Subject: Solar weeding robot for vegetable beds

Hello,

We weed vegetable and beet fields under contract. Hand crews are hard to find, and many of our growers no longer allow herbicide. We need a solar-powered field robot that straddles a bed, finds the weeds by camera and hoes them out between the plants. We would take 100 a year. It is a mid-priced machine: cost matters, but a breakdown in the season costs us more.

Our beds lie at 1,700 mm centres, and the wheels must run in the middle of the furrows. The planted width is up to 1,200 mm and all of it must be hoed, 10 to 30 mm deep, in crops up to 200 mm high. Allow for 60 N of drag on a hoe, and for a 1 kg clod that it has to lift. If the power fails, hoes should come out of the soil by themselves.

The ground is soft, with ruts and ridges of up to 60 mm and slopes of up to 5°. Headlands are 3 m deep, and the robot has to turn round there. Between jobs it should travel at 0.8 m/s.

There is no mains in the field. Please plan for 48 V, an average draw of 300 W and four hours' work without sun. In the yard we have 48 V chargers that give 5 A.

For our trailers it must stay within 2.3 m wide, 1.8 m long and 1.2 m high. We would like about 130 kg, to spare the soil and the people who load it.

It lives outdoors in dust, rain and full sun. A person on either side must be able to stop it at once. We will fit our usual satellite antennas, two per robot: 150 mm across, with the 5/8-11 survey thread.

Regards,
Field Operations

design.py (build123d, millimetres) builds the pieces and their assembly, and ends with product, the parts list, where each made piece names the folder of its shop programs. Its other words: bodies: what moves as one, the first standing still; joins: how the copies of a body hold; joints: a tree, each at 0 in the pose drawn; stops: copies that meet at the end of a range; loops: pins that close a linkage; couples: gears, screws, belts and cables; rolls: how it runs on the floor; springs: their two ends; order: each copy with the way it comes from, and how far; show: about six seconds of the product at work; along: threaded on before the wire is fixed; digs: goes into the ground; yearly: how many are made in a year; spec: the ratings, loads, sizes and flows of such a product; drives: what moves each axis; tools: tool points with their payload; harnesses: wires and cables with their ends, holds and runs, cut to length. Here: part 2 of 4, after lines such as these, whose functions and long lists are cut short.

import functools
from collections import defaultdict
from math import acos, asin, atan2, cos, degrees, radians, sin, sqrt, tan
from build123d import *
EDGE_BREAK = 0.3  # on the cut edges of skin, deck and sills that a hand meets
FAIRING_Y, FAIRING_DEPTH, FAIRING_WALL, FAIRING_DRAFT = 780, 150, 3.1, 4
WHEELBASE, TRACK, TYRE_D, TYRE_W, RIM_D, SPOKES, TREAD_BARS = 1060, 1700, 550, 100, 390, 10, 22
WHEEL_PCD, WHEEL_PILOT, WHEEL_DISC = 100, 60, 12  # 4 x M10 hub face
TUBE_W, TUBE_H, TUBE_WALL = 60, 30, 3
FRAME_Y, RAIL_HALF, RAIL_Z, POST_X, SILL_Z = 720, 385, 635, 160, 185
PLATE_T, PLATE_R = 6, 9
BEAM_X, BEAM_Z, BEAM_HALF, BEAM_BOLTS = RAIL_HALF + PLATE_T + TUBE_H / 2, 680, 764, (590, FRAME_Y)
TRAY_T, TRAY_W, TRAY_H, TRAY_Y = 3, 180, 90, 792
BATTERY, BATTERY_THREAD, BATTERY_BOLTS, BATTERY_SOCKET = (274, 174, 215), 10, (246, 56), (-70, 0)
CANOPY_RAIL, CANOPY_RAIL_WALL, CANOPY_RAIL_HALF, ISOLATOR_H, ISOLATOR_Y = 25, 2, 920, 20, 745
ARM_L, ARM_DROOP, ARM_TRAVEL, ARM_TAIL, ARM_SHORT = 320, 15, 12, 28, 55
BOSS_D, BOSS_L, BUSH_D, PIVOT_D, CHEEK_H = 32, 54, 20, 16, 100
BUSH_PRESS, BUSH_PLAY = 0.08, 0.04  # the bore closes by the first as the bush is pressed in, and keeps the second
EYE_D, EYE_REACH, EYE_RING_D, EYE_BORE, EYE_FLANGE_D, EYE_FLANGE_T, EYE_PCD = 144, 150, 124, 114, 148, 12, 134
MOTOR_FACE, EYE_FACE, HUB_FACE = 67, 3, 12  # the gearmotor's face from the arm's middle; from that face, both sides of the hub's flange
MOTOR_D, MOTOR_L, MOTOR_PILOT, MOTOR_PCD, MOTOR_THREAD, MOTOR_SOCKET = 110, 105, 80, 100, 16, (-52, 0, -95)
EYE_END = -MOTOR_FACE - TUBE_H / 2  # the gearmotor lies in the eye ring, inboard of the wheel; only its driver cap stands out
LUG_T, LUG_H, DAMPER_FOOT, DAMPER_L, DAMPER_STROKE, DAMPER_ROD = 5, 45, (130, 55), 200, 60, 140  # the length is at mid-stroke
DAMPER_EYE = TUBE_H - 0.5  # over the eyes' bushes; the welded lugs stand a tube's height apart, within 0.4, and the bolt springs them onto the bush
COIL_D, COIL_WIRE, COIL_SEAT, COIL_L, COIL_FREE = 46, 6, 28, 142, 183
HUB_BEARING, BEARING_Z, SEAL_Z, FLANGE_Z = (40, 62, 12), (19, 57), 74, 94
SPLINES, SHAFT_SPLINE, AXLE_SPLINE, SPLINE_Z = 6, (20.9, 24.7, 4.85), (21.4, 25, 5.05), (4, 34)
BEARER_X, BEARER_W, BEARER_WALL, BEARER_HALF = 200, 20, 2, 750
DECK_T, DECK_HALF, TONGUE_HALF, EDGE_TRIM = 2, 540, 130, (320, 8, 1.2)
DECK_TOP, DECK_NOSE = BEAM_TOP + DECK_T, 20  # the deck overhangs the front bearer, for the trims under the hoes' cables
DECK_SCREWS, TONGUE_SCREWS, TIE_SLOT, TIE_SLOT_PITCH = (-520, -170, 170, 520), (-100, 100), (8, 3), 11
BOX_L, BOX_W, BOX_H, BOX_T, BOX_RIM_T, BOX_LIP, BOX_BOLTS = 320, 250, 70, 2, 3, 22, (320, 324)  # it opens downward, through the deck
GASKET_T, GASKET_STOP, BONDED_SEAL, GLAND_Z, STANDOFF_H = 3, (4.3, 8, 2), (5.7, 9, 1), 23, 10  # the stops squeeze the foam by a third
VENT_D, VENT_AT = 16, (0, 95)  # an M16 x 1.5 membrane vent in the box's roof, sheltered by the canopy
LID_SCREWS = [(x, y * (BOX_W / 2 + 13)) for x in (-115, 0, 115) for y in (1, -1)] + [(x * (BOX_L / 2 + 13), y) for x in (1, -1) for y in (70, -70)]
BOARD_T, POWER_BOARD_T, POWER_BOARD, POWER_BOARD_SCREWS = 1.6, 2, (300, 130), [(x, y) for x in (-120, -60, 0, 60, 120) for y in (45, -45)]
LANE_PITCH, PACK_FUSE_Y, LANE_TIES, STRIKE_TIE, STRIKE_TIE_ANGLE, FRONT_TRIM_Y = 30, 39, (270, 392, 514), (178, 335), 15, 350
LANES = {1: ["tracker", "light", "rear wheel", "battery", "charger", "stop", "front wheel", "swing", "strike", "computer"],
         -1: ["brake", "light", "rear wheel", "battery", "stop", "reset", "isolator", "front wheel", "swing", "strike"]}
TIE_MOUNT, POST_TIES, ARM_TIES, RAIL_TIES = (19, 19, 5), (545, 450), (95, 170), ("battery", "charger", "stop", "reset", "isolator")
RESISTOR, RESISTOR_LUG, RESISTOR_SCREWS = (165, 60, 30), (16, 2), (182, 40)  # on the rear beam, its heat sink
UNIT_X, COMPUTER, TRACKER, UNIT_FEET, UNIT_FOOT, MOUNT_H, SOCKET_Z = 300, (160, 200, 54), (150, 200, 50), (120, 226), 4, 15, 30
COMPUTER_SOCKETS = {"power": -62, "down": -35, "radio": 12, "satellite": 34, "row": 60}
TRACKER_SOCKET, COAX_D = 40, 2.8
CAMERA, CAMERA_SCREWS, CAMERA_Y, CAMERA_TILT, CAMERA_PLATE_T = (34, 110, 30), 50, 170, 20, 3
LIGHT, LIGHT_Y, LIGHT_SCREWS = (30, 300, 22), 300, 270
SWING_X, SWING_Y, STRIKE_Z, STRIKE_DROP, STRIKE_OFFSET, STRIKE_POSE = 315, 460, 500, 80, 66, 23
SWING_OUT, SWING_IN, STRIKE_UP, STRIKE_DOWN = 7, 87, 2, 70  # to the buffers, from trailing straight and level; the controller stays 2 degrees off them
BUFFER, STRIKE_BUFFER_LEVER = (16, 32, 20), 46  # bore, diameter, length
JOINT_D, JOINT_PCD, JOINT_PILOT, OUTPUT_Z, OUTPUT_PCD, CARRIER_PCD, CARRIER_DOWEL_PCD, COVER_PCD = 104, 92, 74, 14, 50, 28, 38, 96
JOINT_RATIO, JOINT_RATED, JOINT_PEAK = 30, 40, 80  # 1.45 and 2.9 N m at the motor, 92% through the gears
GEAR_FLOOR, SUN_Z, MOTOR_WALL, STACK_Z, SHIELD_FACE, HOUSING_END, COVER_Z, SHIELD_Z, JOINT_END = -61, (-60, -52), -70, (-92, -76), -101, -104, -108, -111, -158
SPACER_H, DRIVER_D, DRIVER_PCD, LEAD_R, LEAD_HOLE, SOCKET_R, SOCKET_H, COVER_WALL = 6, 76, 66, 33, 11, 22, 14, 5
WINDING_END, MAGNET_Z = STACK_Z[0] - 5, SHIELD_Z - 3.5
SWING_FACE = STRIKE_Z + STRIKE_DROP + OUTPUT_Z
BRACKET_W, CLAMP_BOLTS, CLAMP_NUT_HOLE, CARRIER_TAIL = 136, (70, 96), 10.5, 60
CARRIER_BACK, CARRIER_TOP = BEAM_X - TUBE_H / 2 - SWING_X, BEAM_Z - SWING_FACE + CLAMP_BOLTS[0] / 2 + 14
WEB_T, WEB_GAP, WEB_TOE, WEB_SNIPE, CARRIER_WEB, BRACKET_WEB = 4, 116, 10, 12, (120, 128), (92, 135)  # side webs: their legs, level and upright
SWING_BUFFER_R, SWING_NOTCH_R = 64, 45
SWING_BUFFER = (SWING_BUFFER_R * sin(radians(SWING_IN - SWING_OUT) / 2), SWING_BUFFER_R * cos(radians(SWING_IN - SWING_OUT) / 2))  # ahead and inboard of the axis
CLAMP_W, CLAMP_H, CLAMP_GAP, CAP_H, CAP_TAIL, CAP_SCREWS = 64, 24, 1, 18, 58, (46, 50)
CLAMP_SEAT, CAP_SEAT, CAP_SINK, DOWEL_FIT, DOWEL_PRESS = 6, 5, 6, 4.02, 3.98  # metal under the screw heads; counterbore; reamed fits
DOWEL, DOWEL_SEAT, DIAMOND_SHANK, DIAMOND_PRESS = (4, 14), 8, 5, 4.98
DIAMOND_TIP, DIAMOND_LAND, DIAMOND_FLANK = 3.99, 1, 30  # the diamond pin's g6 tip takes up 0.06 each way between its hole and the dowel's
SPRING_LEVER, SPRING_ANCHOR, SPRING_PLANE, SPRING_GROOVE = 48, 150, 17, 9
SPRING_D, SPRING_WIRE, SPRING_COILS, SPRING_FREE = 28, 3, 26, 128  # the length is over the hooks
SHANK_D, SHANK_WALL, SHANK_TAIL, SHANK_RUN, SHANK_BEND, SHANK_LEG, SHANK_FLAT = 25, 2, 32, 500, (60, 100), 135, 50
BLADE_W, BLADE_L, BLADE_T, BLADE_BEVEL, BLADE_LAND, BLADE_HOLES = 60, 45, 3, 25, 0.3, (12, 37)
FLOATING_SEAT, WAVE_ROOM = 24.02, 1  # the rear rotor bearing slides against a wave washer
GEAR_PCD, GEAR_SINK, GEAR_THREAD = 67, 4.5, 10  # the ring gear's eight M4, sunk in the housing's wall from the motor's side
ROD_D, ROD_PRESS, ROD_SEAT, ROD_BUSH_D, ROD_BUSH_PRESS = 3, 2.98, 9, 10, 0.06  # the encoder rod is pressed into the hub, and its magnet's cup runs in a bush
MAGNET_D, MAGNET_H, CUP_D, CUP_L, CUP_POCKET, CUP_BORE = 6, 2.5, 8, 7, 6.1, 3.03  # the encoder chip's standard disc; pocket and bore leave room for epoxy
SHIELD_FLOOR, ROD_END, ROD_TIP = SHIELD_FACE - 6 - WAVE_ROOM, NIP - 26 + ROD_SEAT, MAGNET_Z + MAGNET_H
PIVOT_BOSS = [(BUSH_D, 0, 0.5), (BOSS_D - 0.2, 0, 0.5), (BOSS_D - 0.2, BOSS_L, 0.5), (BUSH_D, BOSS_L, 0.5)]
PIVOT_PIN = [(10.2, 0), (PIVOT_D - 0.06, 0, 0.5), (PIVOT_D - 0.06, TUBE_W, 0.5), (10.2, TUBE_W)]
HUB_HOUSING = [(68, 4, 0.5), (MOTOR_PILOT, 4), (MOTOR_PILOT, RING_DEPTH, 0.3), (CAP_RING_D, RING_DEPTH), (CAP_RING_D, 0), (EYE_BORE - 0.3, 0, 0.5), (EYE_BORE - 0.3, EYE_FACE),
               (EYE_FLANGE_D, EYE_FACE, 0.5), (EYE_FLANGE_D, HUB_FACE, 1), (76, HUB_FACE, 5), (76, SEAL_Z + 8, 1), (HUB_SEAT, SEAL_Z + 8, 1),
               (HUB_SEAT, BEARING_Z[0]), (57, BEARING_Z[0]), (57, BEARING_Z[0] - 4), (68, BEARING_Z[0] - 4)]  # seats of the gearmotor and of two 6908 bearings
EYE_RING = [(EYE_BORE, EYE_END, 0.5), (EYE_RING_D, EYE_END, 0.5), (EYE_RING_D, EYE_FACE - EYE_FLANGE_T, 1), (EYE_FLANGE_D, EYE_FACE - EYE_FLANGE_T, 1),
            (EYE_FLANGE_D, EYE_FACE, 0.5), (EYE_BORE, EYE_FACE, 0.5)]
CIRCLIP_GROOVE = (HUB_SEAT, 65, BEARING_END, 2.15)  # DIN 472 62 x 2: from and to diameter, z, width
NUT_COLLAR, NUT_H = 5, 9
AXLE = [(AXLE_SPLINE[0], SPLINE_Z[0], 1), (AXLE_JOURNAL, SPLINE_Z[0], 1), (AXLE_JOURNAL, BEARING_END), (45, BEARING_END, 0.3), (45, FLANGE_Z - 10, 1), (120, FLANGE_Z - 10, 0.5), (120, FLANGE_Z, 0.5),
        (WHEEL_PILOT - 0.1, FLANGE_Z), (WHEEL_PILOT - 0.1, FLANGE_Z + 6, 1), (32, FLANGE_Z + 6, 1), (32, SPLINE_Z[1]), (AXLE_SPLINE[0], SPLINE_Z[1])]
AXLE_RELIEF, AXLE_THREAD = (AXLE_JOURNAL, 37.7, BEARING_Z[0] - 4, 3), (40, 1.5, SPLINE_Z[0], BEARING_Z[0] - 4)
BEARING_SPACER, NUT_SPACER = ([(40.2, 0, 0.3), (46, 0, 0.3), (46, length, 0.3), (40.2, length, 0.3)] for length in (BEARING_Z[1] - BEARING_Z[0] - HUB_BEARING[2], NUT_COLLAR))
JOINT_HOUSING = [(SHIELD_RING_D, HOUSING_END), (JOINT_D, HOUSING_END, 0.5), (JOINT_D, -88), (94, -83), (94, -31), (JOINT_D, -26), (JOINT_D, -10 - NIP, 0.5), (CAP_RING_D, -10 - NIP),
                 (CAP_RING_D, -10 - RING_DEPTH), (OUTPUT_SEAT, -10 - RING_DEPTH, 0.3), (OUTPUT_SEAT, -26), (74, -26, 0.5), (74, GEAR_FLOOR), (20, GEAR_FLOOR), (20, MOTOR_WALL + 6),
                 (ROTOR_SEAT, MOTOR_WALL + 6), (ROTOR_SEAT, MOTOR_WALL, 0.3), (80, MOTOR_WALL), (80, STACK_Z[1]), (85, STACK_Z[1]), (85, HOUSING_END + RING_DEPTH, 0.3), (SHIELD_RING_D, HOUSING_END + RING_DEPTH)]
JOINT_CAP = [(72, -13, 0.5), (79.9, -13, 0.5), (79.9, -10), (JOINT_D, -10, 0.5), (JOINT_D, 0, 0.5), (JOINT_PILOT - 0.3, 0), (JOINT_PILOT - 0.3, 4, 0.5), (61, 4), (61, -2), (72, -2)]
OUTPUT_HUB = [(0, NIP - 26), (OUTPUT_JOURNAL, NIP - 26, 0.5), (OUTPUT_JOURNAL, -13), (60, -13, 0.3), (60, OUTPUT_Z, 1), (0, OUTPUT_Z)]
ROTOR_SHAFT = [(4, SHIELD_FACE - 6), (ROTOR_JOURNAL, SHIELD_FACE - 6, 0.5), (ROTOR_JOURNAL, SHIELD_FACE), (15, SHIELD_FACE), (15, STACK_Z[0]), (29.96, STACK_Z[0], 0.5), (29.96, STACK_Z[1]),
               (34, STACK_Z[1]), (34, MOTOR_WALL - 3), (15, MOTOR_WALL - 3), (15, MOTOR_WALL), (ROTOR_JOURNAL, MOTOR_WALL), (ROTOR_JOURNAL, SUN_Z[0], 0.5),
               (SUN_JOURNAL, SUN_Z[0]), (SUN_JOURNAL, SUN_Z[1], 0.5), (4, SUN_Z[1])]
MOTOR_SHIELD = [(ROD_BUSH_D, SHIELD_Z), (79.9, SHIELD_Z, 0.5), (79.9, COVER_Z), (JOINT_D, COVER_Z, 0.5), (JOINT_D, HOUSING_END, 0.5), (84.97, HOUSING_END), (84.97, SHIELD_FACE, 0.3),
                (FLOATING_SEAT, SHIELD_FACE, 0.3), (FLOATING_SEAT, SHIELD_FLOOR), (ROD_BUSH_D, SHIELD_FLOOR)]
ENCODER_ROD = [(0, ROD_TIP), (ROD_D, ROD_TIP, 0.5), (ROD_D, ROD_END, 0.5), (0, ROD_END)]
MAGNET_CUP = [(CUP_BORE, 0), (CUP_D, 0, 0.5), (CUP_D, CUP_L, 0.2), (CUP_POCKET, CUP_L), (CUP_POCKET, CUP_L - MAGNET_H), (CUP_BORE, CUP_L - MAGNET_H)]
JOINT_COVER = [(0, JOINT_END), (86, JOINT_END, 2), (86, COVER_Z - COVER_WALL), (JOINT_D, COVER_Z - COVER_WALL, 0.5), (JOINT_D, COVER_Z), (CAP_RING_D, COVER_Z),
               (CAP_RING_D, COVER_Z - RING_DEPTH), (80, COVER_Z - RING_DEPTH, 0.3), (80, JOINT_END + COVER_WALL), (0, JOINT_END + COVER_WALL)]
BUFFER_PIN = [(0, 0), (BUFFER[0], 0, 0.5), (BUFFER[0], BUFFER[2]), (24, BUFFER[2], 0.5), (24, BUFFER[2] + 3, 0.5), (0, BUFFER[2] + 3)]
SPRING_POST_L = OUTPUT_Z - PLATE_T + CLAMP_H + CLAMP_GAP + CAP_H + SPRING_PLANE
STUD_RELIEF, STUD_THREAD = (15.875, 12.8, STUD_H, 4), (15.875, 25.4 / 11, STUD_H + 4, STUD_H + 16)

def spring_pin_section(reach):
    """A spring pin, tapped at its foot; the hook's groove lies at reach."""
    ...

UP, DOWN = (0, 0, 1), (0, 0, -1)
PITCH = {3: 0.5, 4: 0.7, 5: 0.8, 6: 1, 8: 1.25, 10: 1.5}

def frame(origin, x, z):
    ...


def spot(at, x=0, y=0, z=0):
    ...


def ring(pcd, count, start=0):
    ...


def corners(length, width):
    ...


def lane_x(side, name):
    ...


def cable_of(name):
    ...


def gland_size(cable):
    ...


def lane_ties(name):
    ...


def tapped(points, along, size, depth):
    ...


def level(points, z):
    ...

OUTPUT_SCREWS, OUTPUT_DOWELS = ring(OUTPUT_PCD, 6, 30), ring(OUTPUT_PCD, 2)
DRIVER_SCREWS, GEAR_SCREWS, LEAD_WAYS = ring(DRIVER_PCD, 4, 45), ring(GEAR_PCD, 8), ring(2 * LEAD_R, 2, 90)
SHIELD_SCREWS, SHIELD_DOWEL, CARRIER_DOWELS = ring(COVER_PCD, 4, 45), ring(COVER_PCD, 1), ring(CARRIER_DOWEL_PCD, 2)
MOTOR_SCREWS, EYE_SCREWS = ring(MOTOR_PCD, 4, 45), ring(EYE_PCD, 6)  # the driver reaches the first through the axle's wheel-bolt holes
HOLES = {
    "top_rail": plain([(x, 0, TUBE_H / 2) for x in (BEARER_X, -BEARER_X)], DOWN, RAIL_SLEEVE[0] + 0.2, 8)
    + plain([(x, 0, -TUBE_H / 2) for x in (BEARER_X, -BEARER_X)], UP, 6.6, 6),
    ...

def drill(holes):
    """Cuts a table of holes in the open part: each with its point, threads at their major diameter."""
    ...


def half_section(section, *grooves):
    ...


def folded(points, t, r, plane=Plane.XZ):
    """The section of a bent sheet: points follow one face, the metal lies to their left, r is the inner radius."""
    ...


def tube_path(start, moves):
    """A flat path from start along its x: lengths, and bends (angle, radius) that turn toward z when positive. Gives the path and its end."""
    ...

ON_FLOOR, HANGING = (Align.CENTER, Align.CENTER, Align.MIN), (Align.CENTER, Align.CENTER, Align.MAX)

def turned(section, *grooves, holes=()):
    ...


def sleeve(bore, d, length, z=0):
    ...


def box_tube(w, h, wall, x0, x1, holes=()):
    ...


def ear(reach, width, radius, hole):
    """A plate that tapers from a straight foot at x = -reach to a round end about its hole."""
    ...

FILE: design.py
def make_damper_lug():
    with BuildPart() as part:
        extrude(ear(LUG_H, 44, 13, 8.3), amount=LUG_T)
    return part.part


def make_battery_tray():
    half = POST_X - TUBE_H / 2
    with BuildPart() as part:
        extrude(folded([(-half, TRAY_H), (-half, 0), (half, 0), (half, TRAY_H)], TRAY_T, 4), amount=TRAY_W / 2, both=True)
        with Locations(*corners(*BATTERY_BOLTS)):
            Hole(3.3)
        with BuildSketch():  # drain
            with Locations((0, 25)):
                SlotOverall(160, 50)
        extrude(amount=TRAY_T, mode=Mode.SUBTRACT)
    return part.part


def make_battery():
    with BuildPart() as part:
        Box(*BATTERY, align=ON_FLOOR)
        fillet(part.edges().filter_by(Axis.Z), 10)
        with Locations(*level(corners(*BATTERY_BOLTS), BATTERY_THREAD)):  # blind, from below
            Hole(3, BATTERY_THREAD + 1)
        with Locations((*BATTERY_SOCKET, BATTERY[2])):
            Cylinder(11.5, 12, align=ON_FLOOR)
    return part.part


# ---------------------------------------------------------------- suspension and wheels
def make_arm_tube():
    with BuildPart() as part:
        add(box_tube(TUBE_W, TUBE_H, TUBE_WALL, -ARM_TAIL, ARM_L - ARM_SHORT, HOLES["arm_tube"] + HOLES["arm_drains"]))
        with Locations((ARM_L, 0)):
            Hole(EYE_RING_D / 2)
    return part.part


def make_eye_ring():
    """Reaches from the arm toward the wheel, shields the gearmotor and carries the hub."""
    return turned(EYE_RING, holes=HOLES["eye_ring"])


def make_pivot_boss():
    return turned(PIVOT_BOSS)


def make_pivot_pin():
    return turned(PIVOT_PIN)


def make_pivot_bush():
    bore, d = PIVOT_D + BUSH_PLAY + BUSH_PRESS, BUSH_D + BUSH_PRESS
    return turned([(bore, -20), (d, -20, 0.5), (d, 0), (28, 0), (28, 2.9), (bore, 2.9, 0.3)])


def make_eye_plate():
    """A collar that ties the eye ring to the arm."""
    with BuildPart() as part:
        extrude(ear(EYE_REACH, 40, EYE_D / 2, EYE_RING_D + 0.3), amount=PLATE_T)
    return part.part


def damper_eye(z):
    with Locations(Pos(0, 0, z) * Rot(90, 0, 0)):
        Cylinder(10, 14)
        Cylinder(6.5, DAMPER_EYE)
        Cylinder(4.05, TUBE_H, mode=Mode.SUBTRACT)


def make_damper_body():
    seat, floor = COIL_SEAT + COIL_L, DAMPER_ROD + DAMPER_STROKE / 2
    with BuildPart() as part:
        revolve(half_section([(10.1, 85), (28, 85, 1), (28, seat - 6), (33, seat - 6), (33, seat), (50, seat), (50, seat + 5), (14, seat + 9), (14, DAMPER_L - 6), (0, DAMPER_L - 6), (0, floor), (10.1, floor)]), Axis.Z)
        damper_eye(DAMPER_L)
    return part.part


def make_damper_rod():
    with BuildPart() as part:
        revolve(half_section([(0, 6), (14, 6), (14, COIL_SEAT - 8), (50, COIL_SEAT - 4), (50, COIL_SEAT), (33, COIL_SEAT), (33, COIL_SEAT + 6), (10, COIL_SEAT + 6), (10, DAMPER_ROD), (0, DAMPER_ROD)]), Axis.Z)
        damper_eye(0)
    return part.part


def make_coil_spring():
    return sleeve(COIL_D - 2 * COIL_WIRE, COIL_D, COIL_L)


def make_hub_housing():
    return turned(HUB_HOUSING, CIRCLIP_GROOVE, holes=HOLES["hub_housing"])


def spline_teeth(major, width):
    with BuildSketch(Plane.XY.offset(SPLINE_Z[0])) as sketch:
        with PolarLocations(0, SPLINES // 2, angular_range=180):
            Rectangle(major, width)
    return sketch.sketch


def make_axle():
    with BuildPart() as part:
        revolve(half_section(AXLE, AXLE_RELIEF), Axis.Z)
        extrude(spline_teeth(*AXLE_SPLINE[1:]), amount=SPLINE_Z[1], mode=Mode.SUBTRACT)
        drill(HOLES["axle"])
    return part.part


def make_bearing_spacer():
    return turned(BEARING_SPACER)


def make_nut_spacer():
    return turned(NUT_SPACER)


def make_shaft_nut():
    with BuildPart() as part:
        revolve(half_section([(40, 0), (58, 0), (58, NUT_H - 2.5), (50, NUT_H), (40, NUT_H)]), Axis.Z)
        with PolarLocations(29, 4):
            Box(5, 6, 20, mode=Mode.SUBTRACT)
    return part.part


def make_circlip():
    with BuildPart() as part:
        revolve(half_section([(55, 0), (65, 0), (65, 2), (55, 2)]), Axis.Z, 335)
    return part.part


def make_gearmotor():
    with BuildPart() as part:
        revolve(half_section([(0, -MOTOR_L), (80, -MOTOR_L, 2), (80, EYE_END), (MOTOR_D, EYE_END, 2), (MOTOR_D, 0, 0.5), (MOTOR_PILOT - 0.05, 0),
                              (MOTOR_PILOT - 0.05, 3, 0.3), (30.1, 3), (30.1, -25.1), (0, -25.1)]), Axis.Z)
        with Locations(*MOTOR_SCREWS):
            Hole(3, MOTOR_THREAD)
        with Locations(Pos(*MOTOR_SOCKET) * Rot(0, 90, 0)):
            Cylinder(7.5, 16, align=ON_FLOOR)
        with BuildSketch(Plane.XY.offset(-MOTOR_L)):
            Circle(10)
            Circle(9, mode=Mode.SUBTRACT)
            RegularPolygon(3, 6, major_radius=False)
        extrude(amount=4, mode=Mode.SUBTRACT)
    return part.part


def make_gearmotor_shaft():
    (minor, major, width), (root, tip) = SHAFT_SPLINE, SPLINE_Z
    with BuildPart() as part:
        extrude(spline_teeth(major + 1, width), amount=tip)
        Cylinder(minor / 2, tip, align=ON_FLOOR)
        revolve(half_section([(0, 0), (major, 0), (major, tip, 1), (0, tip)]), Axis.Z, mode=Mode.INTERSECT)
        revolve(half_section([(0, -25), (30, -25), (30, root - 1), (0, root - 1)]), Axis.Z)
    return part.part


WHEEL_OFFSET = FRAME_Y + MOTOR_FACE + FLANGE_Z - TRACK / 2


def make_wheel():
    r, face = RIM_D / 2, WHEEL_OFFSET + WHEEL_DISC
    with BuildPart() as part:
        revolve(half_section([(RIM_D, -38), (RIM_D, 38), (RIM_D - 10, 38), (RIM_D - 26, 12), (RIM_D - 26, -12), (RIM_D - 10, -38)]), Axis.Z)
        revolve(half_section([(WHEEL_PILOT, WHEEL_OFFSET, 1), (140, WHEEL_OFFSET), (140, face, 2), (WHEEL_PILOT, face)]), Axis.Z)
        with BuildSketch(*[Plane(Rot(0, 0, k * 360 / SPOKES) * Rot(90, 0, 0)) for k in range(SPOKES)]):
            Polygon((66, face - 1), (66, WHEEL_OFFSET - 8), (r - 10, -8), (r - 10, 8), align=None)
        extrude(amount=5, both=True)
        with Locations(*ring(WHEEL_PCD, 4, 45)):
            Hole(5.5)
        with Locations(Rot(0, 0, 180 / SPOKES) * Pos(r - 10, 0, 0) * Rot(0, -90, 0)):  # valve
            Cylinder(4, 30, align=ON_FLOOR)
    return part.part


def make_tyre():
    r, bar, bead = TYRE_D / 2, 12, RIM_D / 2 - 0.3  # the bead is tight on the rim
    with BuildPart() as part:
        with BuildSketch(Plane.XZ) as section:
            Polygon((bead, -38), (bead + 22, -TYRE_W / 2), (r - bar, -TYRE_W / 2), (r - bar, TYRE_W / 2), (bead + 22, TYRE_W / 2), (bead, 38), align=None)
            fillet(section.vertices().group_by(Axis.X)[-1], 22)
        revolve(axis=Axis.Z)
        with Locations(*[Rot(0, 0, (k + way / 4) * 360 / TREAD_BARS) * Pos(r - bar, 0, way * 21) * Rot(way * 35, 0, 0) for k in range(TREAD_BARS) for way in (1, -1)]):
            Box(2 * bar + 4, 18, 56)
        Cylinder(r, TYRE_W + 2, mode=Mode.INTERSECT)
    return part.part


# ---------------------------------------------------------------- deck and electrics
def make_deck_bearer():
    return box_tube(TUBE_W, BEARER_W, BEARER_WALL, -BEARER_HALF, BEARER_HALF, HOLES["deck_bearer"])


DECK_FIXINGS = [(way * x, y) for x, row in ((BEARER_X, DECK_SCREWS), (BEAM_X, TONGUE_SCREWS)) for way in (1, -1) for y in row]
DECK_TIES = [Pos(lane_x(side, name), side * y) * Rot(0, 0, 90) for side in LANES for name in LANES[side] for y in lane_ties(name)]
DECK_TIES += [Pos(STRIKE_TIE[0], side * STRIKE_TIE[1]) * Rot(0, 0, side * STRIKE_TIE_ANGLE) for side in LANES]
TIE_SLOTS = [at * Pos(0, way * TIE_SLOT_PITCH / 2) for at in DECK_TIES for way in (1, -1)]


def deck_blank():
    with BuildPart() as part:
        with BuildSketch() as sketch:
            with Locations((DECK_NOSE / 2, 0)):
                Rectangle(2 * BEARER_X + BEARER_W + DECK_NOSE, 2 * DECK_HALF)
            Rectangle(2 * BEAM_X + TUBE_H - 6, 2 * TONGUE_HALF)
            fillet(sketch.vertices(), 8)
            with Locations(*[(-55, side * (a + b) / 2) for a, b in zip(LANE_TIES, LANE_TIES[1:]) for side in LANES]):
                RectangleRounded(220, 80, 15, mode=Mode.SUBTRACT)
            RectangleRounded(BOX_L + 2 * BOX_LIP + 4, BOX_W + 2 * BOX_LIP + 4, 26, mode=Mode.SUBTRACT)
            with Locations(*TIE_SLOTS):
                SlotOverall(*TIE_SLOT, mode=Mode.SUBTRACT)
            with Locations(*DECK_FIXINGS):
                Circle(2.4, mode=Mode.SUBTRACT)
            with Locations(*corners(*BOX_BOLTS), *[(way * UNIT_X + x, y) for way in (1, -1) for x, y in corners(*UNIT_FEET)]):
                Circle(2.75, mode=Mode.SUBTRACT)
        extrude(amount=DECK_T)
    return part.part


def make_deck():
    """Outline, windows and tie slots have their edges broken; the screw holes lie under heads and nuts."""
    with BuildPart() as part:
        add(deck_blank())
        chamfer(part.faces().filter_by(Axis.Z).edges().filter_by(lambda edge: not edge.is_closed), EDGE_BREAK)
    return part.part


def make_edge_trim():
    length, depth, wall = EDGE_TRIM
    with BuildPart() as part:
        with BuildSketch(Plane.YZ) as section:
            with Locations((wall, 0)):
                Rectangle(depth + wall, DECK_T + 2 * wall, align=(Align.MAX, Align.CENTER))
            fillet(section.vertices(), wall - 0.2)
            Rectangle(depth, DECK_T, align=(Align.MAX, Align.CENTER), mode=Mode.SUBTRACT)
        extrude(amount=length / 2, both=True)
    return part.part


def make_power_box():
    """The roof and both gland walls, built lying on the roof; ends and rim are welded on all round."""
    half, top = BOX_W / 2, BOX_H - BOX_RIM_T
    with BuildPart() as part:
        extrude(folded([(-half, top), (-half, 0), (half, 0), (half, top)], BOX_T, BOX_T, Plane.YZ), amount=BOX_L / 2 - BOX_T, both=True)
        for side, name in [(side, name) for side in LANES for name in LANES[side]]:
            with Locations(Pos(-lane_x(side, name), side * half, GLAND_Z) * Rot(90, 0, 0)):
                Cylinder(gland_size(cable_of(name)[1]) / 2 + 0.15, 3 * BOX_T, mode=Mode.SUBTRACT)
        with Locations(*POWER_BOARD_SCREWS):
            Hole(2.1)
        with Locations(VENT_AT):
            Hole(VENT_D / 2 + 0.15)
    return part.part


def make_box_end():
    with BuildPart() as part:
        with BuildSketch() as sketch:
            Rectangle(BOX_W, BOX_H - BOX_RIM_T, align=(Align.CENTER, Align.MIN))
            fillet(sketch.vertices().group_by(Axis.Y)[0], 2 * BOX_T)
        extrude(amount=BOX_T)
    return part.part


def lid_plate(t, hole, opening=False):
    with BuildPart() as part:
        with BuildSketch():
            RectangleRounded(BOX_L + 2 * BOX_LIP, BOX_W + 2 * BOX_LIP, 24)
            with Locations(*LID_SCREWS):
                Circle(hole / 2, mode=Mode.SUBTRACT)
            if opening:
                RectangleRounded(BOX_L, BOX_W, 3, mode=Mode.SUBTRACT)
        extrude(amount=t)
    return part.part


def make_box_rim():
    with BuildPart() as part:
        with BuildSketch():
            RectangleRounded(BOX_L + 2 * BOX_LIP, BOX_BOLTS[1] + 20, 12)
            RectangleRounded(BOX_L - 2 * BOX_T, BOX_W - 2 * BOX_T, 3, mode=Mode.SUBTRACT)
            for points, d in ((LID_SCREWS, 5.4), (corners(*BOX_BOLTS), 5.5)):
                with Locations(*points):
                    Circle(d / 2, mode=Mode.SUBTRACT)
        extrude(amount=BOX_RIM_T)
    return part.part


def make_box_lid():
    return lid_plate(BOX_T, 4.8)


def make_lid_gasket():
    return lid_plate(GASKET_T, GASKET_STOP[1], True)


def make_power_board():
    with BuildPart() as part:
        with BuildSketch():
            Rectangle(*POWER_BOARD)
            with Locations(*POWER_BOARD_SCREWS):
                Circle(1.6, mode=Mode.SUBTRACT)
            with Locations(*[(-lane_x(side, "battery"), side * PACK_FUSE_Y) for side in LANES]):  # pegs of the packs' fuse holders
                Circle(1.2, mode=Mode.SUBTRACT)
        extrude(amount=POWER_BOARD_T)
    return part.part


def finned_unit(size, sockets):
    """A sealed, finned case on a foot plate, with sockets (x, side, diameter) in its ends."""
    length, width, height = size
    with BuildPart() as part:
        Box(*size, align=ON_FLOOR)
        with Locations((0, 0, height)), GridLocations(1, 14, 1, 13):
            Box(length, 10, 22, mode=Mode.SUBTRACT)
        Box(length, UNIT_FEET[1] + 18, UNIT_FOOT, align=ON_FLOOR)
        with Locations(*corners(*UNIT_FEET)):
            Hole(2.75)
        for x, side, d in sockets:
            with Locations(Pos(x, side * width / 2, SOCKET_Z) * Rot(90, 0, 0)):
                Cylinder(d / 2, 16)
    return part.part


def make_computer():
    at = COMPUTER_SOCKETS
    return finned_unit(COMPUTER, [(at["power"], 1, 14), (at["row"], -1, 6.4)] + [(at[n], side, 6.4) for n in ("down", "radio", "satellite") for side in (1, -1)])


def make_tracker():
    return finned_unit(TRACKER, [(x, side, 16) for x in (TRACKER_SOCKET, -TRACKER_SOCKET) for side in (1, -1)])


CAMERA_KNEE = 24
CAMERA_SEAT = Pos(CAMERA_KNEE, 0, 0) * Rot(0, -CAMERA_TILT, 0) * Pos(26, 0, 0)


def make_camera_bracket():
    with BuildPart() as part:
        extrude(folded([(-10, 0), (CAMERA_KNEE, 0), spot(CAMERA_SEAT, 17)[::2]], CAMERA_PLATE_T, 4), amount=36, both=True)
        with Locations(Pos(), CAMERA_SEAT), GridLocations(1, CAMERA_SCREWS, 1, 2):
            Cylinder(2.3, 8, mode=Mode.SUBTRACT)
    return part.part


def make_camera():
    with BuildPart() as part:
        Box(*CAMERA, align=ON_FLOOR)
        fillet(part.edges().filter_by(Axis.Z), 8)
        with Locations((0, 0, CAMERA[2])), GridLocations(1, 70, 1, 2):  # lens hoods
            Cylinder(13, 10, align=ON_FLOOR)
            Cone(7, 12, 10, align=ON_FLOOR, mode=Mode.SUBTRACT)
        with GridLocations(1, CAMERA_SCREWS, 1, 2):
            Cylinder(2, 10, align=ON_FLOOR, mode=Mode.SUBTRACT)
        with Locations(Pos(0, CAMERA[1] / 2, CAMERA[2] / 2) * Rot(90, 0, 0)):
            Cylinder(3.2, 16)
    return part.part


def make_light():
    with BuildPart() as part:
        Box(*LIGHT, align=ON_FLOOR)
        fillet(part.edges().filter_by(Axis.Y).group_by(Axis.Z)[-1], 8)
        with Locations((0, 0, LIGHT[2])), GridLocations(1, LIGHT_SCREWS, 1, 2):
            CounterBoreHole(2.4, 5.5, LIGHT[2] - 3)
        with Locations(Pos(0, LIGHT[1] / 2, LIGHT[2] / 2) * Rot(90, 0, 0)):
            Cylinder(4.5, 16)
    return part.part


def make_stop_button():
    with BuildPart() as part:
        revolve(half_section([(0, -48), (12, -48), (12, -38), (20, -38), (20, -14), (22, -14), (22, 0), (32, 0), (32, 9), (20, 9), (20, 17), (40, 17), (40, 30), (0, 30)]), Axis.Z)
        fillet(part.edges().sort_by(Axis.Z)[-1], 8)
    return part.part


def make_reset_button():
    return turned([(0, -48), (12, -48), (12, -38), (20, -38), (20, -14), (22, -14), (22, 0), (30, 0), (30, 8, 2), (22, 8), (22, 7), (0, 7)])


def make_isolator_switch():
    with BuildPart() as part:
        revolve(half_section([(0, -50), (23, -50), (23, -38), (56, -38, 3), (56, -FAIRING_WALL), (22, -FAIRING_WALL), (22, 10), (0, 10)]), Axis.Z)
        Box(18, 6, 30, align=ON_FLOOR)
    return part.part


def make_charge_socket():
    return turned([(0, -48), (16, -48), (16, -38), (20, -38), (20, -14), (22, -14), (22, 0), (29, 0), (29, 3), (26, 3), (26, 8, 1.5), (0, 8)])  # with its cap on


def make_brake_resistor():
    (length, width, _), (reach, t) = RESISTOR, RESISTOR_LUG
    with BuildPart() as part:
        Box(*RESISTOR, align=ON_FLOOR)
        chamfer(part.edges().filter_by(Axis.X).group_by(Axis.Z)[-1], 5)
        Box(length + 2 * reach, width, t, align=ON_FLOOR)
        with Locations(*corners(*RESISTOR_SCREWS)):
            Hole(2.4)
    return part.part


def make_blanking_plug():
    return turned([(0, -12), (22, -12), (22, 0), (29, 0), (29, 3, 1), (0, 3)])


def make_canopy_mount():
    return turned([(0, -20), (8, -20, 0.6), (8, 0), (30, 0), (30, ISOLATOR_H), (8, ISOLATOR_H), (8, ISOLATOR_H - 9), (0, ISOLATOR_H - 9)])


def make_computer_mount():
    return turned([(0, -10), (5, -10), (5, 0), (18, 0), (18, MOUNT_H), (5, MOUNT_H), (5, MOUNT_H + 12), (0, MOUNT_H + 12)])


# ---------------------------------------------------------------- joint unit: z = 0 is its mounting face, the output looks to +z
def make_joint_housing():
    with BuildPart() as part:
        revolve(half_section(JOINT_HOUSING), Axis.Z)
        with Locations(*level(GEAR_SCREWS, MOTOR_WALL)):
            Cylinder(4, GEAR_SINK, align=ON_FLOOR, mode=Mode.SUBTRACT)
            Cylinder(2.25, GEAR_FLOOR - MOTOR_WALL, align=ON_FLOOR, mode=Mode.SUBTRACT)
        drill(HOLES["joint_housing"])
    return part.part


def make_joint_cap():
    return turned(JOINT_CAP, holes=HOLES["joint_cap"])


def make_output_hub():
    with BuildPart() as part:
        revolve(half_section(OUTPUT_HUB), Axis.Z)
        with Locations(*level(ring(CARRIER_PCD, 4, 45), OUTPUT_Z)):
            CounterBoreHole(2.75, 5, OUTPUT_Z)
        drill(HOLES["output_hub"] + HOLES["rod_seat"])
    return part.part


def make_rotor_shaft():
    return turned(ROTOR_SHAFT)


def make_motor_shield():
    return turned(MOTOR_SHIELD, holes=HOLES["motor_shield"])


def make_joint_cover():
    return turned(JOINT_COVER, holes=HOLES["joint_cover"])


def make_encoder_rod():
    return turned(ENCODER_ROD)


def make_magnet_cup():
    """Centres the encoder's magnet on the rod's end; it is not magnetic."""
    return turned(MAGNET_CUP)


def make_rod_bush():
    bore, d = CUP_D + BUSH_PLAY + ROD_BUSH_PRESS, ROD_BUSH_D + ROD_BUSH_PRESS
    return turned([(bore, SHIELD_Z), (d, SHIELD_Z, 0.3), (d, SHIELD_FLOOR), (bore, SHIELD_FLOOR, 0.3)])


def make_stator():
    back, front = STACK_Z
    return turned([(54, WINDING_END), (78, WINDING_END, 2), (78, back), (84.96, back), (84.96, front), (78, front), (78, front + 4.5, 2), (54, front + 4.5), (54, front), (50, front), (50, back), (54, back)])


def make_planet_carrier():
    with BuildPart() as part:
        revolve(half_section([(9, -36), (58, -36), (58, -26), (9, -26)]), Axis.Z)
        for points, d in ((ring(CARRIER_PCD, 4, 45), 5), (CARRIER_DOWELS, DOWEL_FIT)):
            with Locations(*points):
                Hole(d / 2, 40)
        with Locations((0, 0, -36)), PolarLocations(18.5, 3):
            Cylinder(11.3, -36 - SUN_Z[0], align=HANGING)
    return part.part


def make_joint_socket():
    return hexagon(19, 4, [(0, -8), (16, -8), (16, 0), (12, 0), (12, SOCKET_H, 0.5), (0, SOCKET_H)])


def make_driver_board():
    with BuildPart() as part:
        with BuildSketch():
            Circle(DRIVER_D / 2)
            with PolarLocations(DRIVER_D / 2, 2, 90):  # ways for the motor and Hall leads
                SlotOverall(20, 12, mode=Mode.SUBTRACT)
            with Locations(*DRIVER_SCREWS):
                Circle(1.6, mode=Mode.SUBTRACT)
        extrude(amount=BOARD_T)
    return part.part

# ---------------------------------------------------------------- hoe arm
def joint_seat():
    """The pilot bore and six screw holes that take a joint unit."""
    Cylinder(JOINT_PILOT / 2, 2 * PLATE_T + 1, mode=Mode.SUBTRACT)
    with Locations(*ring(JOINT_PCD, 6)):
        Cylinder(2.75, 2 * PLATE_T + 1, mode=Mode.SUBTRACT)


CARRIER_NUTS = [frame((CARRIER_BACK - PLATE_T, y, BEAM_Z - SWING_FACE + z), UP, (-1, 0, 0)) for z, y in corners(*CLAMP_BOLTS)]


def make_arm_carrier():
    with BuildPart() as part:
        extrude(folded([(-CARRIER_TAIL, -PLATE_T), (CARRIER_BACK, -PLATE_T), (CARRIER_BACK, CARRIER_TOP)], PLATE_T, PLATE_R), amount=BRACKET_W / 2, both=True)
        fillet(part.edges().filter_by(Axis.Z).group_by(Axis.X)[0], 8)
        with Locations(*[(SWING_BUFFER[0], way * SWING_BUFFER[1]) for way in (1, -1)]):  # one for the left hoe, one for the right
            Hole(4.25)
        with Locations(Rot(0, 0, 90)):
            joint_seat()
        with Locations(*CARRIER_NUTS):
            Cylinder(CLAMP_NUT_HOLE / 2, 3 * PLATE_T, mode=Mode.SUBTRACT)
    return part.part


def make_web(run, rise):
    """A side web, about the inside corner of its bracket; the snipe clears the bend."""
    with BuildPart() as part:
        with BuildSketch():
            Polygon((WEB_SNIPE, 0), (run, 0), (run, WEB_TOE), (WEB_TOE, rise), (0, rise), (0, WEB_SNIPE), align=None)
        extrude(amount=WEB_T)
    return part.part


def make_clamp_plate():
    with BuildPart() as part:
        with BuildSketch():
            RectangleRounded(CLAMP_BOLTS[0] + 28, BRACKET_W, 10)
            with Locations(*corners(*CLAMP_BOLTS)):
                Circle(4.5, mode=Mode.SUBTRACT)
        extrude(amount=PLATE_T)
    return part.part


STRIKE_SEAT = frame((STRIKE_OFFSET, 0, STRIKE_DROP), (0, 1, 0), (1, 0, 0))  # on the bracket, whose z points down
STRIKE_BUFFER = spot(Rot(0, 0, STRIKE_UP), STRIKE_BUFFER_LEVER, (CLAMP_W + BUFFER[1]) / 2)[:2]  # on that seat, under the clamp's tail


def make_swing_bracket():
    """The carrier's buffer runs in the notch of its tail, whose two flanks end the swing."""
    leg, foot, half = STRIKE_OFFSET + PLATE_T, STRIKE_DROP + SPRING_ANCHOR + 14, BRACKET_W / 2
    flank, hip = radians(SWING_OUT + SWING_IN) / 2 + asin(BUFFER[1] / 2 / SWING_BUFFER_R), PLATE_T + BRACKET_WEB[1] + 8
    with BuildPart() as part:
        extrude(folded([(-half, 0), (leg, 0), (leg, foot)], PLATE_T, PLATE_R), amount=half, both=True)
        with BuildSketch() as plan:
            Polygon((0, 0), (-half / tan(flank), -half), (leg + 10, -half), (leg + 10, half), (-half / tan(flank), half), align=None)
            Circle(SWING_NOTCH_R)
            fillet(plan.vertices().filter_by_position(Axis.X, 1 - SWING_NOTCH_R, 0), 4)
        extrude(amount=foot, mode=Mode.INTERSECT)
        with BuildSketch(Plane.YZ):
            for way in (1, -1):
                Polygon(*[(way * half, hip), (way * half, foot), (way * 14, foot)][::way], align=None)
        extrude(amount=leg, mode=Mode.SUBTRACT)
        with Locations(*OUTPUT_SCREWS):
            Hole(2.75, PLATE_T)
        with Locations(*OUTPUT_DOWELS):
            Hole(DOWEL_FIT / 2, PLATE_T)
        with Locations(STRIKE_SEAT):
            joint_seat()
            with Locations((0, SPRING_ANCHOR)):
                Cylinder(3.3, 3 * PLATE_T, mode=Mode.SUBTRACT)
            with Locations(*[(way * STRIKE_BUFFER[0], STRIKE_BUFFER[1]) for way in (1, -1)]):  # one for the left hoe, one for the right
                Cylinder(4.25, 3 * PLATE_T, mode=Mode.SUBTRACT)
    return part.part


def make_buffer_pin():
    return turned(BUFFER_PIN, holes=HOLES["buffer_pin"])


def make_buffer():
    return sleeve(*BUFFER)


def clamp_outline():
    with BuildSketch() as sketch:
        with Locations(((CLAMP_W / 2 - CAP_TAIL) / 2, 0)):
            RectangleRounded(CLAMP_W / 2 + CAP_TAIL, CLAMP_W, 6)
    return sketch.sketch


def make_clamp_base():
    with BuildPart() as part:
        extrude(clamp_outline(), amount=CLAMP_H)
        with Locations((0, 0, CLAMP_H + CLAMP_GAP / 2)):
            Cylinder(SHANK_D / 2, 2 * CAP_TAIL, rotation=(0, 90, 0), mode=Mode.SUBTRACT)
        with Locations(*level(OUTPUT_SCREWS, CLAMP_H)):
            CounterBoreHole(2.75, 5, CLAMP_H - CLAMP_SEAT)
        with Locations(*OUTPUT_DOWELS):
            Hole(DOWEL_FIT / 2)
        Hole(DOWEL_PRESS / 2)  # for the pin that keeps the shank from turning
        with Locations(*corners(*CAP_SCREWS)):
            Hole(2.5)
    return part.part


def make_clamp_cap():
    with BuildPart() as part:
        extrude(clamp_outline(), amount=CAP_H)
        with Locations((0, 0, CAP_H + CLAMP_GAP / 2)):
            Cylinder(SHANK_D / 2, 2 * CAP_TAIL, rotation=(0, 90, 0), mode=Mode.SUBTRACT)
        with Locations(Rot(180, 0, 0)), Locations(*corners(*CAP_SCREWS)):
            CounterBoreHole(2.75, 5, CAP_SINK)
        with Locations((-SPRING_LEVER, 0, CAP_H)):
            CounterBoreHole(2.75, 5, CAP_H - CAP_SEAT)
    return part.part


def make_spring_pin():
    return turned(*spring_pin_section(SPRING_PLANE), holes=HOLES["spring_pin"])


def make_spring_post():
    return turned(*spring_pin_section(SPRING_POST_L), holes=HOLES["spring_post"])


SPRING_SPAN = sqrt(SPRING_LEVER ** 2 + SPRING_ANCHOR ** 2 + 2 * SPRING_LEVER * SPRING_ANCHOR * sin(radians(STRIKE_POSE)))
SPRING_L = SPRING_SPAN + SPRING_GROOVE + 2 * SPRING_WIRE  # the hooks go round the pins


def make_return_spring():
    mean = SPRING_D - SPRING_WIRE
    with BuildPart() as part:
        add(sleeve(mean - SPRING_WIRE, SPRING_D, SPRING_L - 2 * mean, mean))
        for end in (Pos(), Pos(0, 0, SPRING_L) * Rot(180, 0, 0)):
            with Locations(end * Pos(0, 0, SPRING_D / 2) * Rot(90, 0, 0)):
                Torus(mean / 2, SPRING_WIRE / 2)
            with Locations(end * Pos(0, 0, mean + 1)):
                Box(mean, SPRING_WIRE - 1, SPRING_WIRE, align=ON_FLOOR)
    return part.part


SHANK_START = Pos(-SHANK_TAIL, 0, 0)
SHANK_MOVES = [SHANK_TAIL + SHANK_RUN, (-SHANK_BEND[0], SHANK_BEND[1]), SHANK_LEG]
SHANK_END = tube_path(SHANK_START, SHANK_MOVES)[1]


def make_hoe_shank():
    taper, wide = 1.2 * SHANK_D, radians(90) * (SHANK_D - SHANK_WALL) + SHANK_WALL
    across = lambda back: Plane(SHANK_END * Pos(-back, 0, 0) * Plane.YZ.location)
    with BuildPart() as part:
        with BuildSketch(Plane.YZ.offset(-SHANK_TAIL)):
            Circle(SHANK_D / 2)
            Circle(SHANK_D / 2 - SHANK_WALL, mode=Mode.SUBTRACT)
        sweep(path=tube_path(SHANK_START, [*SHANK_MOVES[:2], SHANK_LEG - SHANK_FLAT - taper])[0])
        for inset, mode in ((0, Mode.ADD), (2 * SHANK_WALL, Mode.SUBTRACT)):  # the end is pressed shut for the blade
            with BuildSketch(across(SHANK_FLAT + taper)):
                SlotOverall(SHANK_D - inset + 0.02, SHANK_D - inset)
            with BuildSketch(across(SHANK_FLAT)):
                SlotOverall(wide - inset, max(2 * SHANK_WALL - inset, 0.05))
            loft(mode=mode)
        with BuildSketch(across(SHANK_FLAT)):
            SlotOverall(wide, 2 * SHANK_WALL)
        extrude(amount=SHANK_FLAT)
        with Locations(*[SHANK_END * Pos(-back, 0, 0) for back in BLADE_HOLES]):
            Cylinder(3.3, 10, mode=Mode.SUBTRACT)
        drill(HOLES["hoe_shank"])
    return part.part


def blade_blank():
    with BuildPart() as part:
        with BuildSketch() as sketch:
            Polygon((2 - SHANK_FLAT, -18), (0, -18), (20, -BLADE_W / 2), (BLADE_L, -BLADE_W / 2), (BLADE_L, BLADE_W / 2), (20, BLADE_W / 2), (0, 18), (2 - SHANK_FLAT, 18), align=None)
            fillet(sketch.vertices().sort_by(Axis.X)[:6], 6)
            with Locations(*[(-back, 0) for back in BLADE_HOLES]):
                Circle(3.3, mode=Mode.SUBTRACT)
        extrude(amount=BLADE_T)
    return part.part


def make_hoe_blade():
    with BuildPart() as part:
        add(blade_blank())
        split(bisect_by=Plane(Pos(BLADE_L, 0, BLADE_LAND) * Rot(0, BLADE_BEVEL, 0)), keep=Keep.BOTTOM)
    return part.part


# ---------------------------------------------------------------- standard parts
CAP_HEAD = {3: (5.5, 2.5), 4: (7, 3), 5: (8.5, 4), 6: (10, 5), 8: (13, 6), 10: (16, 8)}  # ISO 4762 head and key
BUTTON_HEAD = {4: (7.6, 2.2, 2.5), 5: (9.5, 2.75, 3), 6: (10.5, 3.3, 4)}  # ISO 7380
LOCKNUT = {5: (8, 4.7, 6.2), 6: (10, 5.2, 7), 8: (13, 6.8, 9.2), 10: (16, 8.4, 11.4)}  # ISO 7040


def socket_screw(section, key, top):
    with BuildPart() as part:
        revolve(half_section(section), Axis.Z)
        with BuildSketch(Plane.XY.offset(top)):
            RegularPolygon(key / 2, 6, major_radius=False)
        extrude(amount=-key / 2, mode=Mode.SUBTRACT)
    return part.part


def make_cap_screw(d, length):
    head, key = CAP_HEAD[d]
    return socket_screw([(0, -length), (d, -length, 0.4), (d, 0), (head, 0), (head, d, 0.4), (0, d)], key, d)


def make_button_screw(d, length):
    head, high, key = BUTTON_HEAD[d]
    return socket_screw([(0, -length), (d, -length, 0.4), (d, 0), (head, 0), (head, 0.4), (0.8 * head, 0.55 * high), (0.48 * head, high), (0, high)], key, high)


def make_countersunk_screw(d, length):
    return socket_screw([(0, -length), (d, -length, 0.4), (d, -0.62 * d), (2.24 * d, 0), (0, 0)], 2.5, 0)


def make_tapping_screw():
    with BuildPart() as part:
        revolve(half_section([(0, -13), (0.8, -13), (4.2, -9.6), (4.2, 0), (8, 0), (8, 3.4, 1.4), (0, 3.4)]), Axis.Z)
        with Locations((0, 0, 3.4)), PolarLocations(0, 2, angular_range=180):
            Box(4.2, 0.9, 3.6, mode=Mode.SUBTRACT)
    return part.part


def hexagon(flats, high, section, bore=0):
    """A hexagon standing on z = 0, with a turned body."""
    with BuildPart() as part:
        with BuildSketch():
            RegularPolygon(flats / 2, 6, major_radius=False)
        extrude(amount=high)
        if section:
            revolve(half_section(section), Axis.Z)
        if bore:
            Hole(bore / 2)
    return part.part


def make_hex_bolt(length):
    return hexagon(16, 6.4, [(0, -length), (10, -length, 0.6), (10, 0), (0, 0)])


def make_locknut(d):
    flats, high, top = LOCKNUT[d]
    return hexagon(flats, high, [(0, high), (0.94 * flats, high), (0.8 * flats, top), (0, top)], d)


def make_gland(cable):
    """Tightened on its cable."""
    d = gland_size(cable)
    with BuildPart() as part:
        add(hexagon({16: 19, 20: 24}[d], 3.5, [(0, -8), (d, -8), (d, 0), (d - 0.8, 0), (d - 0.8, 5.5), (d + 5.2, 5.5), (d + 5.2, 19), (d - 0.8, 25), (0, 25)], cable))
        Cylinder(d / 2 - 3, 16, mode=Mode.SUBTRACT)
    return part.part


def make_box_vent():
    return hexagon(19, 3.5, [(0, -8), (VENT_D, -8, 0.5), (VENT_D, 0), (18, 0), (18, 7, 1), (0, 7)])


def make_tow_eye():
    with BuildPart() as part:
        with Locations(Pos(0, 0, 24.5) * Rot(90, 0, 0)):
            Torus(17.5, 5)
        Cone(12.5, 10, 11, align=ON_FLOOR)
        Cylinder(5, 16, align=ON_FLOOR, mode=Mode.SUBTRACT)
    return part.part


def make_tie_mount():
    length, width, height = TIE_MOUNT
    with BuildPart() as part:
        Box(length, width, 1.5, align=ON_FLOOR)
        Box(10, 6, height, align=ON_FLOOR)
        with Locations((0, 0, 1.5)):
            Box(6, 6, 2, align=ON_FLOOR, mode=Mode.SUBTRACT)
    return part.part


def make_bearing_ring(bore, d, width, outer):
    part_line = bore + 0.32 * (d - bore)
    if outer:
        return turned([(part_line + 0.6, 0), (d, 0, 0.3), (d, width, 0.3), (part_line + 0.6, width)])
    return turned([(bore, 0, 0.3), (part_line, 0), (part_line, width), (bore, width, 0.3)])


def make_tube_plug(d, wall):
    ribs = d - 2 * wall + 0.1
    return turned([(0, -12), (ribs, -12, 0.5), (ribs, 0), (d - 0.4, 0), (d - 0.4, 5, 3), (0, 5)], *((ribs, ribs - 4, z, 3) for z in (-11, -7, -3)))


def make_panel_nut():
    return hexagon(27, 6, None, 22)


def make_gland_nut(d):
    return hexagon(d + 4, 5, None, d)


def make_hub_seal():
    return sleeve(45, 62.2, 8)


def make_hub_cap():
    return turned([(28, -7), (32.2, -7, 0.5), (32.2, 0, 0.5), (0, 0), (0, -2), (28, -2)])


def make_rotor():
    return turned([(30, 0), (49, 0), (49, 16), (30, 16, 0.5)])


def make_ring_gear():
    """The housing's bore alone centres it; its screws stand in clearance holes and draw it onto the floor."""
    return turned([(60.2, GEAR_FLOOR), (73.97, GEAR_FLOOR, 0.5), (73.97, -27), (60.2, -27)], holes=tapped(level(GEAR_SCREWS, GEAR_FLOOR), UP, 4, GEAR_THREAD))


def make_sun_gear():
    return turned([(8, SUN_Z[0], 0.5), (13, SUN_Z[0]), (13, SUN_Z[1], 0.5), (8, SUN_Z[1])])


def make_output_bearing_inner():
    return turned([(50, 0, 0.6), (64.7, 0), (64.7, 13), (50, 13, 0.6)])


def make_output_bearing_outer():
    return turned([(65.3, 0), (80, 0, 0.6), (80, 13, 0.6), (65.3, 13)])


def make_output_seal():
    return sleeve(60, 72.2, 8)


def make_o_ring(bore, cord):
    with BuildPart() as part:
        Torus((bore + cord) / 2, cord / 2)
    return part.part


def make_wave_washer():
    return sleeve(20, 23.8, WAVE_ROOM + 0.2)


def make_encoder_magnet():
    return turned([(0, 0), (MAGNET_D, 0, 0.2), (MAGNET_D, MAGNET_H, 0.2), (0, MAGNET_H)])


def make_lead_bush():
    return turned([(9, -0.8, 0.4), (12.6, -0.8), (12.6, 0), (LEAD_HOLE + 0.08, 0), (LEAD_HOLE + 0.08, 10, 0.4), (9, 10, 0.4)])


def make_board_spacer():
    return sleeve(3.2, 6, SPACER_H)


def make_dowel(d, length):
    return turned([(0, 0), (d, 0, 0.3), (d, length, 0.3), (0, length)])


def make_diamond_pin():
    """Its tip bears on two lands, along y, and is relieved along x."""
    d, length, slope = DIAMOND_SHANK, DOWEL[1], tan(radians(DIAMOND_FLANK))
    apex = (sqrt(DIAMOND_TIP ** 2 - DIAMOND_LAND ** 2) + DIAMOND_LAND / slope) / 2
    with BuildPart() as part:
        revolve(half_section([(0, 0), (d, 0, 0.3), (d, DOWEL_SEAT), (DIAMOND_TIP, DOWEL_SEAT), (DIAMOND_TIP, length, 0.5), (0, length)]), Axis.Z)
        with BuildSketch(Plane.XY.offset(DOWEL_SEAT)):
            Circle(d)
            Polygon((apex * slope, 0), (0, apex), (-apex * slope, 0), (0, -apex), align=None, mode=Mode.SUBTRACT)
        extrude(amount=length, mode=Mode.SUBTRACT)
    return part.part


def make_standoff():
    return turned([(0, 0), (4.2, 0), (4.2, STANDOFF_H), (3, STANDOFF_H), (3, STANDOFF_H - 5), (0, STANDOFF_H - 5)])


def make_clinch_nut():
    return turned([(4, -0.9), (5.4, -0.9), (5.4, 0), (7.9, 0), (7.9, 2), (4, 2)])


def make_clamp_nut():
    return turned([(8, -2.2), (CLAMP_NUT_HOLE + 0.05, -2.2, 0.3), (CLAMP_NUT_HOLE + 0.05, 0), (12.7, 0), (12.7, 5.5), (8, 5.5)])


def make_washer(bore, d, t):
    return sleeve(bore, d, t)


def make_shoulder_washer():
    return turned([(6.4, -FAIRING_WALL), (8, -FAIRING_WALL), (8, 0), (18, 0), (18, 1.5), (6.4, 1.5)])


# ---------------------------------------------------------------- list of pieces
def thread(d, a, b, male=False, pitch=None):
    return {"male": male, "d": d, "pitch": pitch or PITCH[d], "from": list(a), "to": list(b)}


def axial(d, z0, z1, male=False, pitch=None, points=((0, 0),)):
    return [thread(d, (x, y, z0), (x, y, z1), male, pitch) for x, y in points]


def bought(name, material, finish, grams, **more):
    return {"bought": name, "material": material, "finish": finish, "grams": grams, **more}


BAR, TUBE, SHEET, STAINLESS, STEEL = "aluminium 6061-T6", "aluminium 6063-T6", "aluminium 5052-H32", "stainless steel 304", "steel C45"
BLACK, ANODISED, GREEN, CELLS = "#17191a paint", "#26282b anodised", "#1f3222 plastic", "#3c5478 plastic"
MADE = [
    (SHEET, "#22334d paint", ["Canopy skin"]),
    ("ASA", GREEN, ["Left wing", "Right wing", "Side fairing"]),
    ("HDPE", "black plastic", ["Inner cover"]),
    ("structural steel S355", BLACK, ["Rib"]),
    (TUBE, BLACK, ["Edge bow", "Inner bow", "Canopy rail", "Front prop", "Rear prop", "Wing bow", "Front wing prop", "Rear wing prop"]),
    (BAR, BLACK, ["Top rail", "Post", "Sill", "Pillar", "Arm tube", "Pivot boss", "Eye plate", "Eye ring"]),
    (SHEET, BLACK, ["Corner plate", "Pivot cheek", "Damper lug", "Battery tray", "Antenna bar", "Power box", "Box end", "Box rim"]),
    (SHEET, ANODISED, ["Deck", "Wing strip", "Box lid", "Camera bracket", "Arm carrier", "Clamp plate", "Swing bracket", "Carrier web", "Bracket web"]),
    (BAR, ANODISED, ["Cross beam", "Deck bearer", "Joint housing", "Joint cap", "Output hub", "Joint cover", "Clamp base", "Clamp cap", "Antenna stud"]),
    ("aluminium A356", BLACK, ["Hub housing"]),
    (BAR, ANODISED, ["Hoe shank"]),  # bent and flattened soft, then aged
    (BAR, "aluminium", ["Beam sleeve", "Rail sleeve", "Bow sleeve", "Motor shield"]),
    (STAINLESS, "stainless steel", ["Pivot pin", "Spring pin", "Spring post", "Buffer pin", "Encoder rod", "Magnet cup", "Return spring"]),
    ("alloy steel 42CrMo4", "zinc steel", ["Axle"]),
    (STEEL, "blackened steel", ["Bearing spacer", "Nut spacer"]),
    ("alloy steel 42CrMo4", "blackened steel", ["Rotor shaft"]),
    ("spring steel", BLACK, ["Coil spring"]),
    ("wear steel 450 HB", "blackened steel", ["Hoe blade"]),
    ("TPU", "black rubber", ["Buffer"]),  # 90 Shore A
    ("foam", "black rubber", ["Lid gasket"]),  # closed-cell EPDM
    ("FR4", "green plastic", ["Power board", "Driver board"]),
]
PIECES = {name: {"folder": name.lower().replace(" ", "_"), "material": material, "finish": finish} for material, finish, names in MADE for name in names}
PIECES["Axle"]["threads"] = axial(AXLE_THREAD[0], *AXLE_THREAD[2:], True, AXLE_THREAD[1])
PIECES["Antenna stud"]["threads"] = axial(STUD_THREAD[0], *STUD_THREAD[2:], True, STUD_THREAD[1])
GEARMOTOR = "flat brushless geared motor 48 V 250 W, 0.8 N m, ratio 80, 110 x 105, IP66, with splined shaft, 1 N m spring brake and key release, encoder, CAN driver and enable input"
DAMPER = f"coil-over damper {DAMPER_L + DAMPER_STROKE // 2} x {DAMPER_STROKE} (open length x stroke) with end stops"
PLANETARY = f"two-stage planetary reducer set {JOINT_RATIO}:1 (6 x 5), module 0.5, ring 74, hollow suns, hardened, 45 N m rated, 90 N m peak"
FRAMELESS = "frameless brushless motor 85 x 26, 48 V 350 W, 2300 rpm, 1.45 N m at 8 A, 4.1 N m peak, with Hall sensors and thermistor"
WHEEL_BEARING = "sealed ball bearing 6908-2RS, 40 x 62 x 12"
CROSSED = "crossed-roller bearing RB5013, 50 x 80 x 13"
PIECES |= {
    # A laminator makes the three laminates flat, to these outlines; they take their curve as they are bonded on
    "Centre laminate": bought("flexible solar laminate 36 V 250 W with rear lead", "PET", CELLS, 3600),
    "Left laminate": bought("flexible solar laminate 18 V 50 W with rear lead, left", "PET", CELLS, 750),
    "Right laminate": bought("flexible solar laminate 18 V 50 W with rear lead, right", "PET", CELLS, 750),
    "Antenna": bought("GNSS survey antenna 150 mm, 5/8-11", "ASA", "white plastic", 380, threads=axial(STUD_THREAD[0], 0, 20, False, STUD_THREAD[1])),
    "Aerial": bought("mesh radio dome aerial 2.4 GHz, M16 stud", "ASA", "white plastic", 45, threads=axial(16, 0, -12, True, 1.5)),
    "Rib plug": bought("ribbed tube plug 18", "LDPE", "black plastic", 2),
    "Shank plug": bought("ribbed tube plug 25", "LDPE", "black plastic", 4),
    "Canopy mount": bought("rubber mount 30 x 20, M8 x 20 stud and M8 socket", "rubber NR", "black rubber", 45, threads=axial(8, ISOLATOR_H, ISOLATOR_H - 9) + axial(8, 0, -20, True)),
    "Computer mount": bought("rubber mount 18 x 15, two M5 studs", "rubber NR", "black rubber", 12, threads=axial(5, 0, -10, True) + axial(5, MOUNT_H, MOUNT_H + 12, True)),
    "Battery": bought("LiFePO4 battery pack 15S, 48 V 20 Ah 30 A, IP67, with protection board, CAN fuel gauge, thermistor and fuse, for parallel use with current limiter and plug interlock",
                      "ABS", "dark grey plastic", 9500, threads=axial(6, 0, BATTERY_THREAD, points=corners(*BATTERY_BOLTS))),
    "Tracker": bought("solar charge controller, three boosting MPPT inputs, 48 V 400 W, CAN, IP67", BAR, ANODISED, 1100),
    "Brake resistor": bought("aluminium-housed braking resistor 5.6 ohm 200 W, IP65, with 150 C NC thermostat and silicone lead", BAR, "aluminium", 500),
    "Charge socket": bought("charging socket 22 mm, two shrouded, keyed contacts 60 V 12 A, IP67 screw cap, M12 power socket behind", "PA6", "black plastic", 40, threads=axial(22, 0, -14, True, 1.5)),
    "Computer": bought("vision computer 48 V 40 W, IP67, with dual GNSS, inertial unit and mesh radio", BAR, ANODISED, 1600),
    "Camera": bought("stereo camera, GMSL2, 12 V 2 W, IP67", BAR, ANODISED, 170, threads=axial(4, 0, 10, points=[(0, CAMERA_SCREWS / 2), (0, -CAMERA_SCREWS / 2)])),
    "Light": bought("LED light bar 12 V 8 W, IP67", BAR, "light grey plastic", 200),
    "Stop button": bought("emergency stop button 22 mm, two NC contacts 12 V 1 A, M12 socket", "PA6", "#6e1512 plastic", 60, threads=axial(22, 0, -14, True, 1.5)),
    "Isolator switch": bought("three-pole DC isolator key switch 60 V 32 A, 22 mm neck, M23 socket", "PA6", "black plastic", 130, threads=axial(22, -FAIRING_WALL, 10, True, 1.5)),
    "Reset button": bought("flush push button 22 mm, one NO contact 12 V 1 A, M12 socket", "PA6", "black plastic", 45, threads=axial(22, 0, -14, True, 1.5)),
    "Blanking plug": bought("blanking plug 22 mm", "PA6", "black plastic", 6, threads=axial(22, 0, -12, True, 1.5)),
    "Panel nut": bought("panel nut M22x1.5", "PA6", "black plastic", 3, threads=axial(22, 0, 6, False, 1.5)),
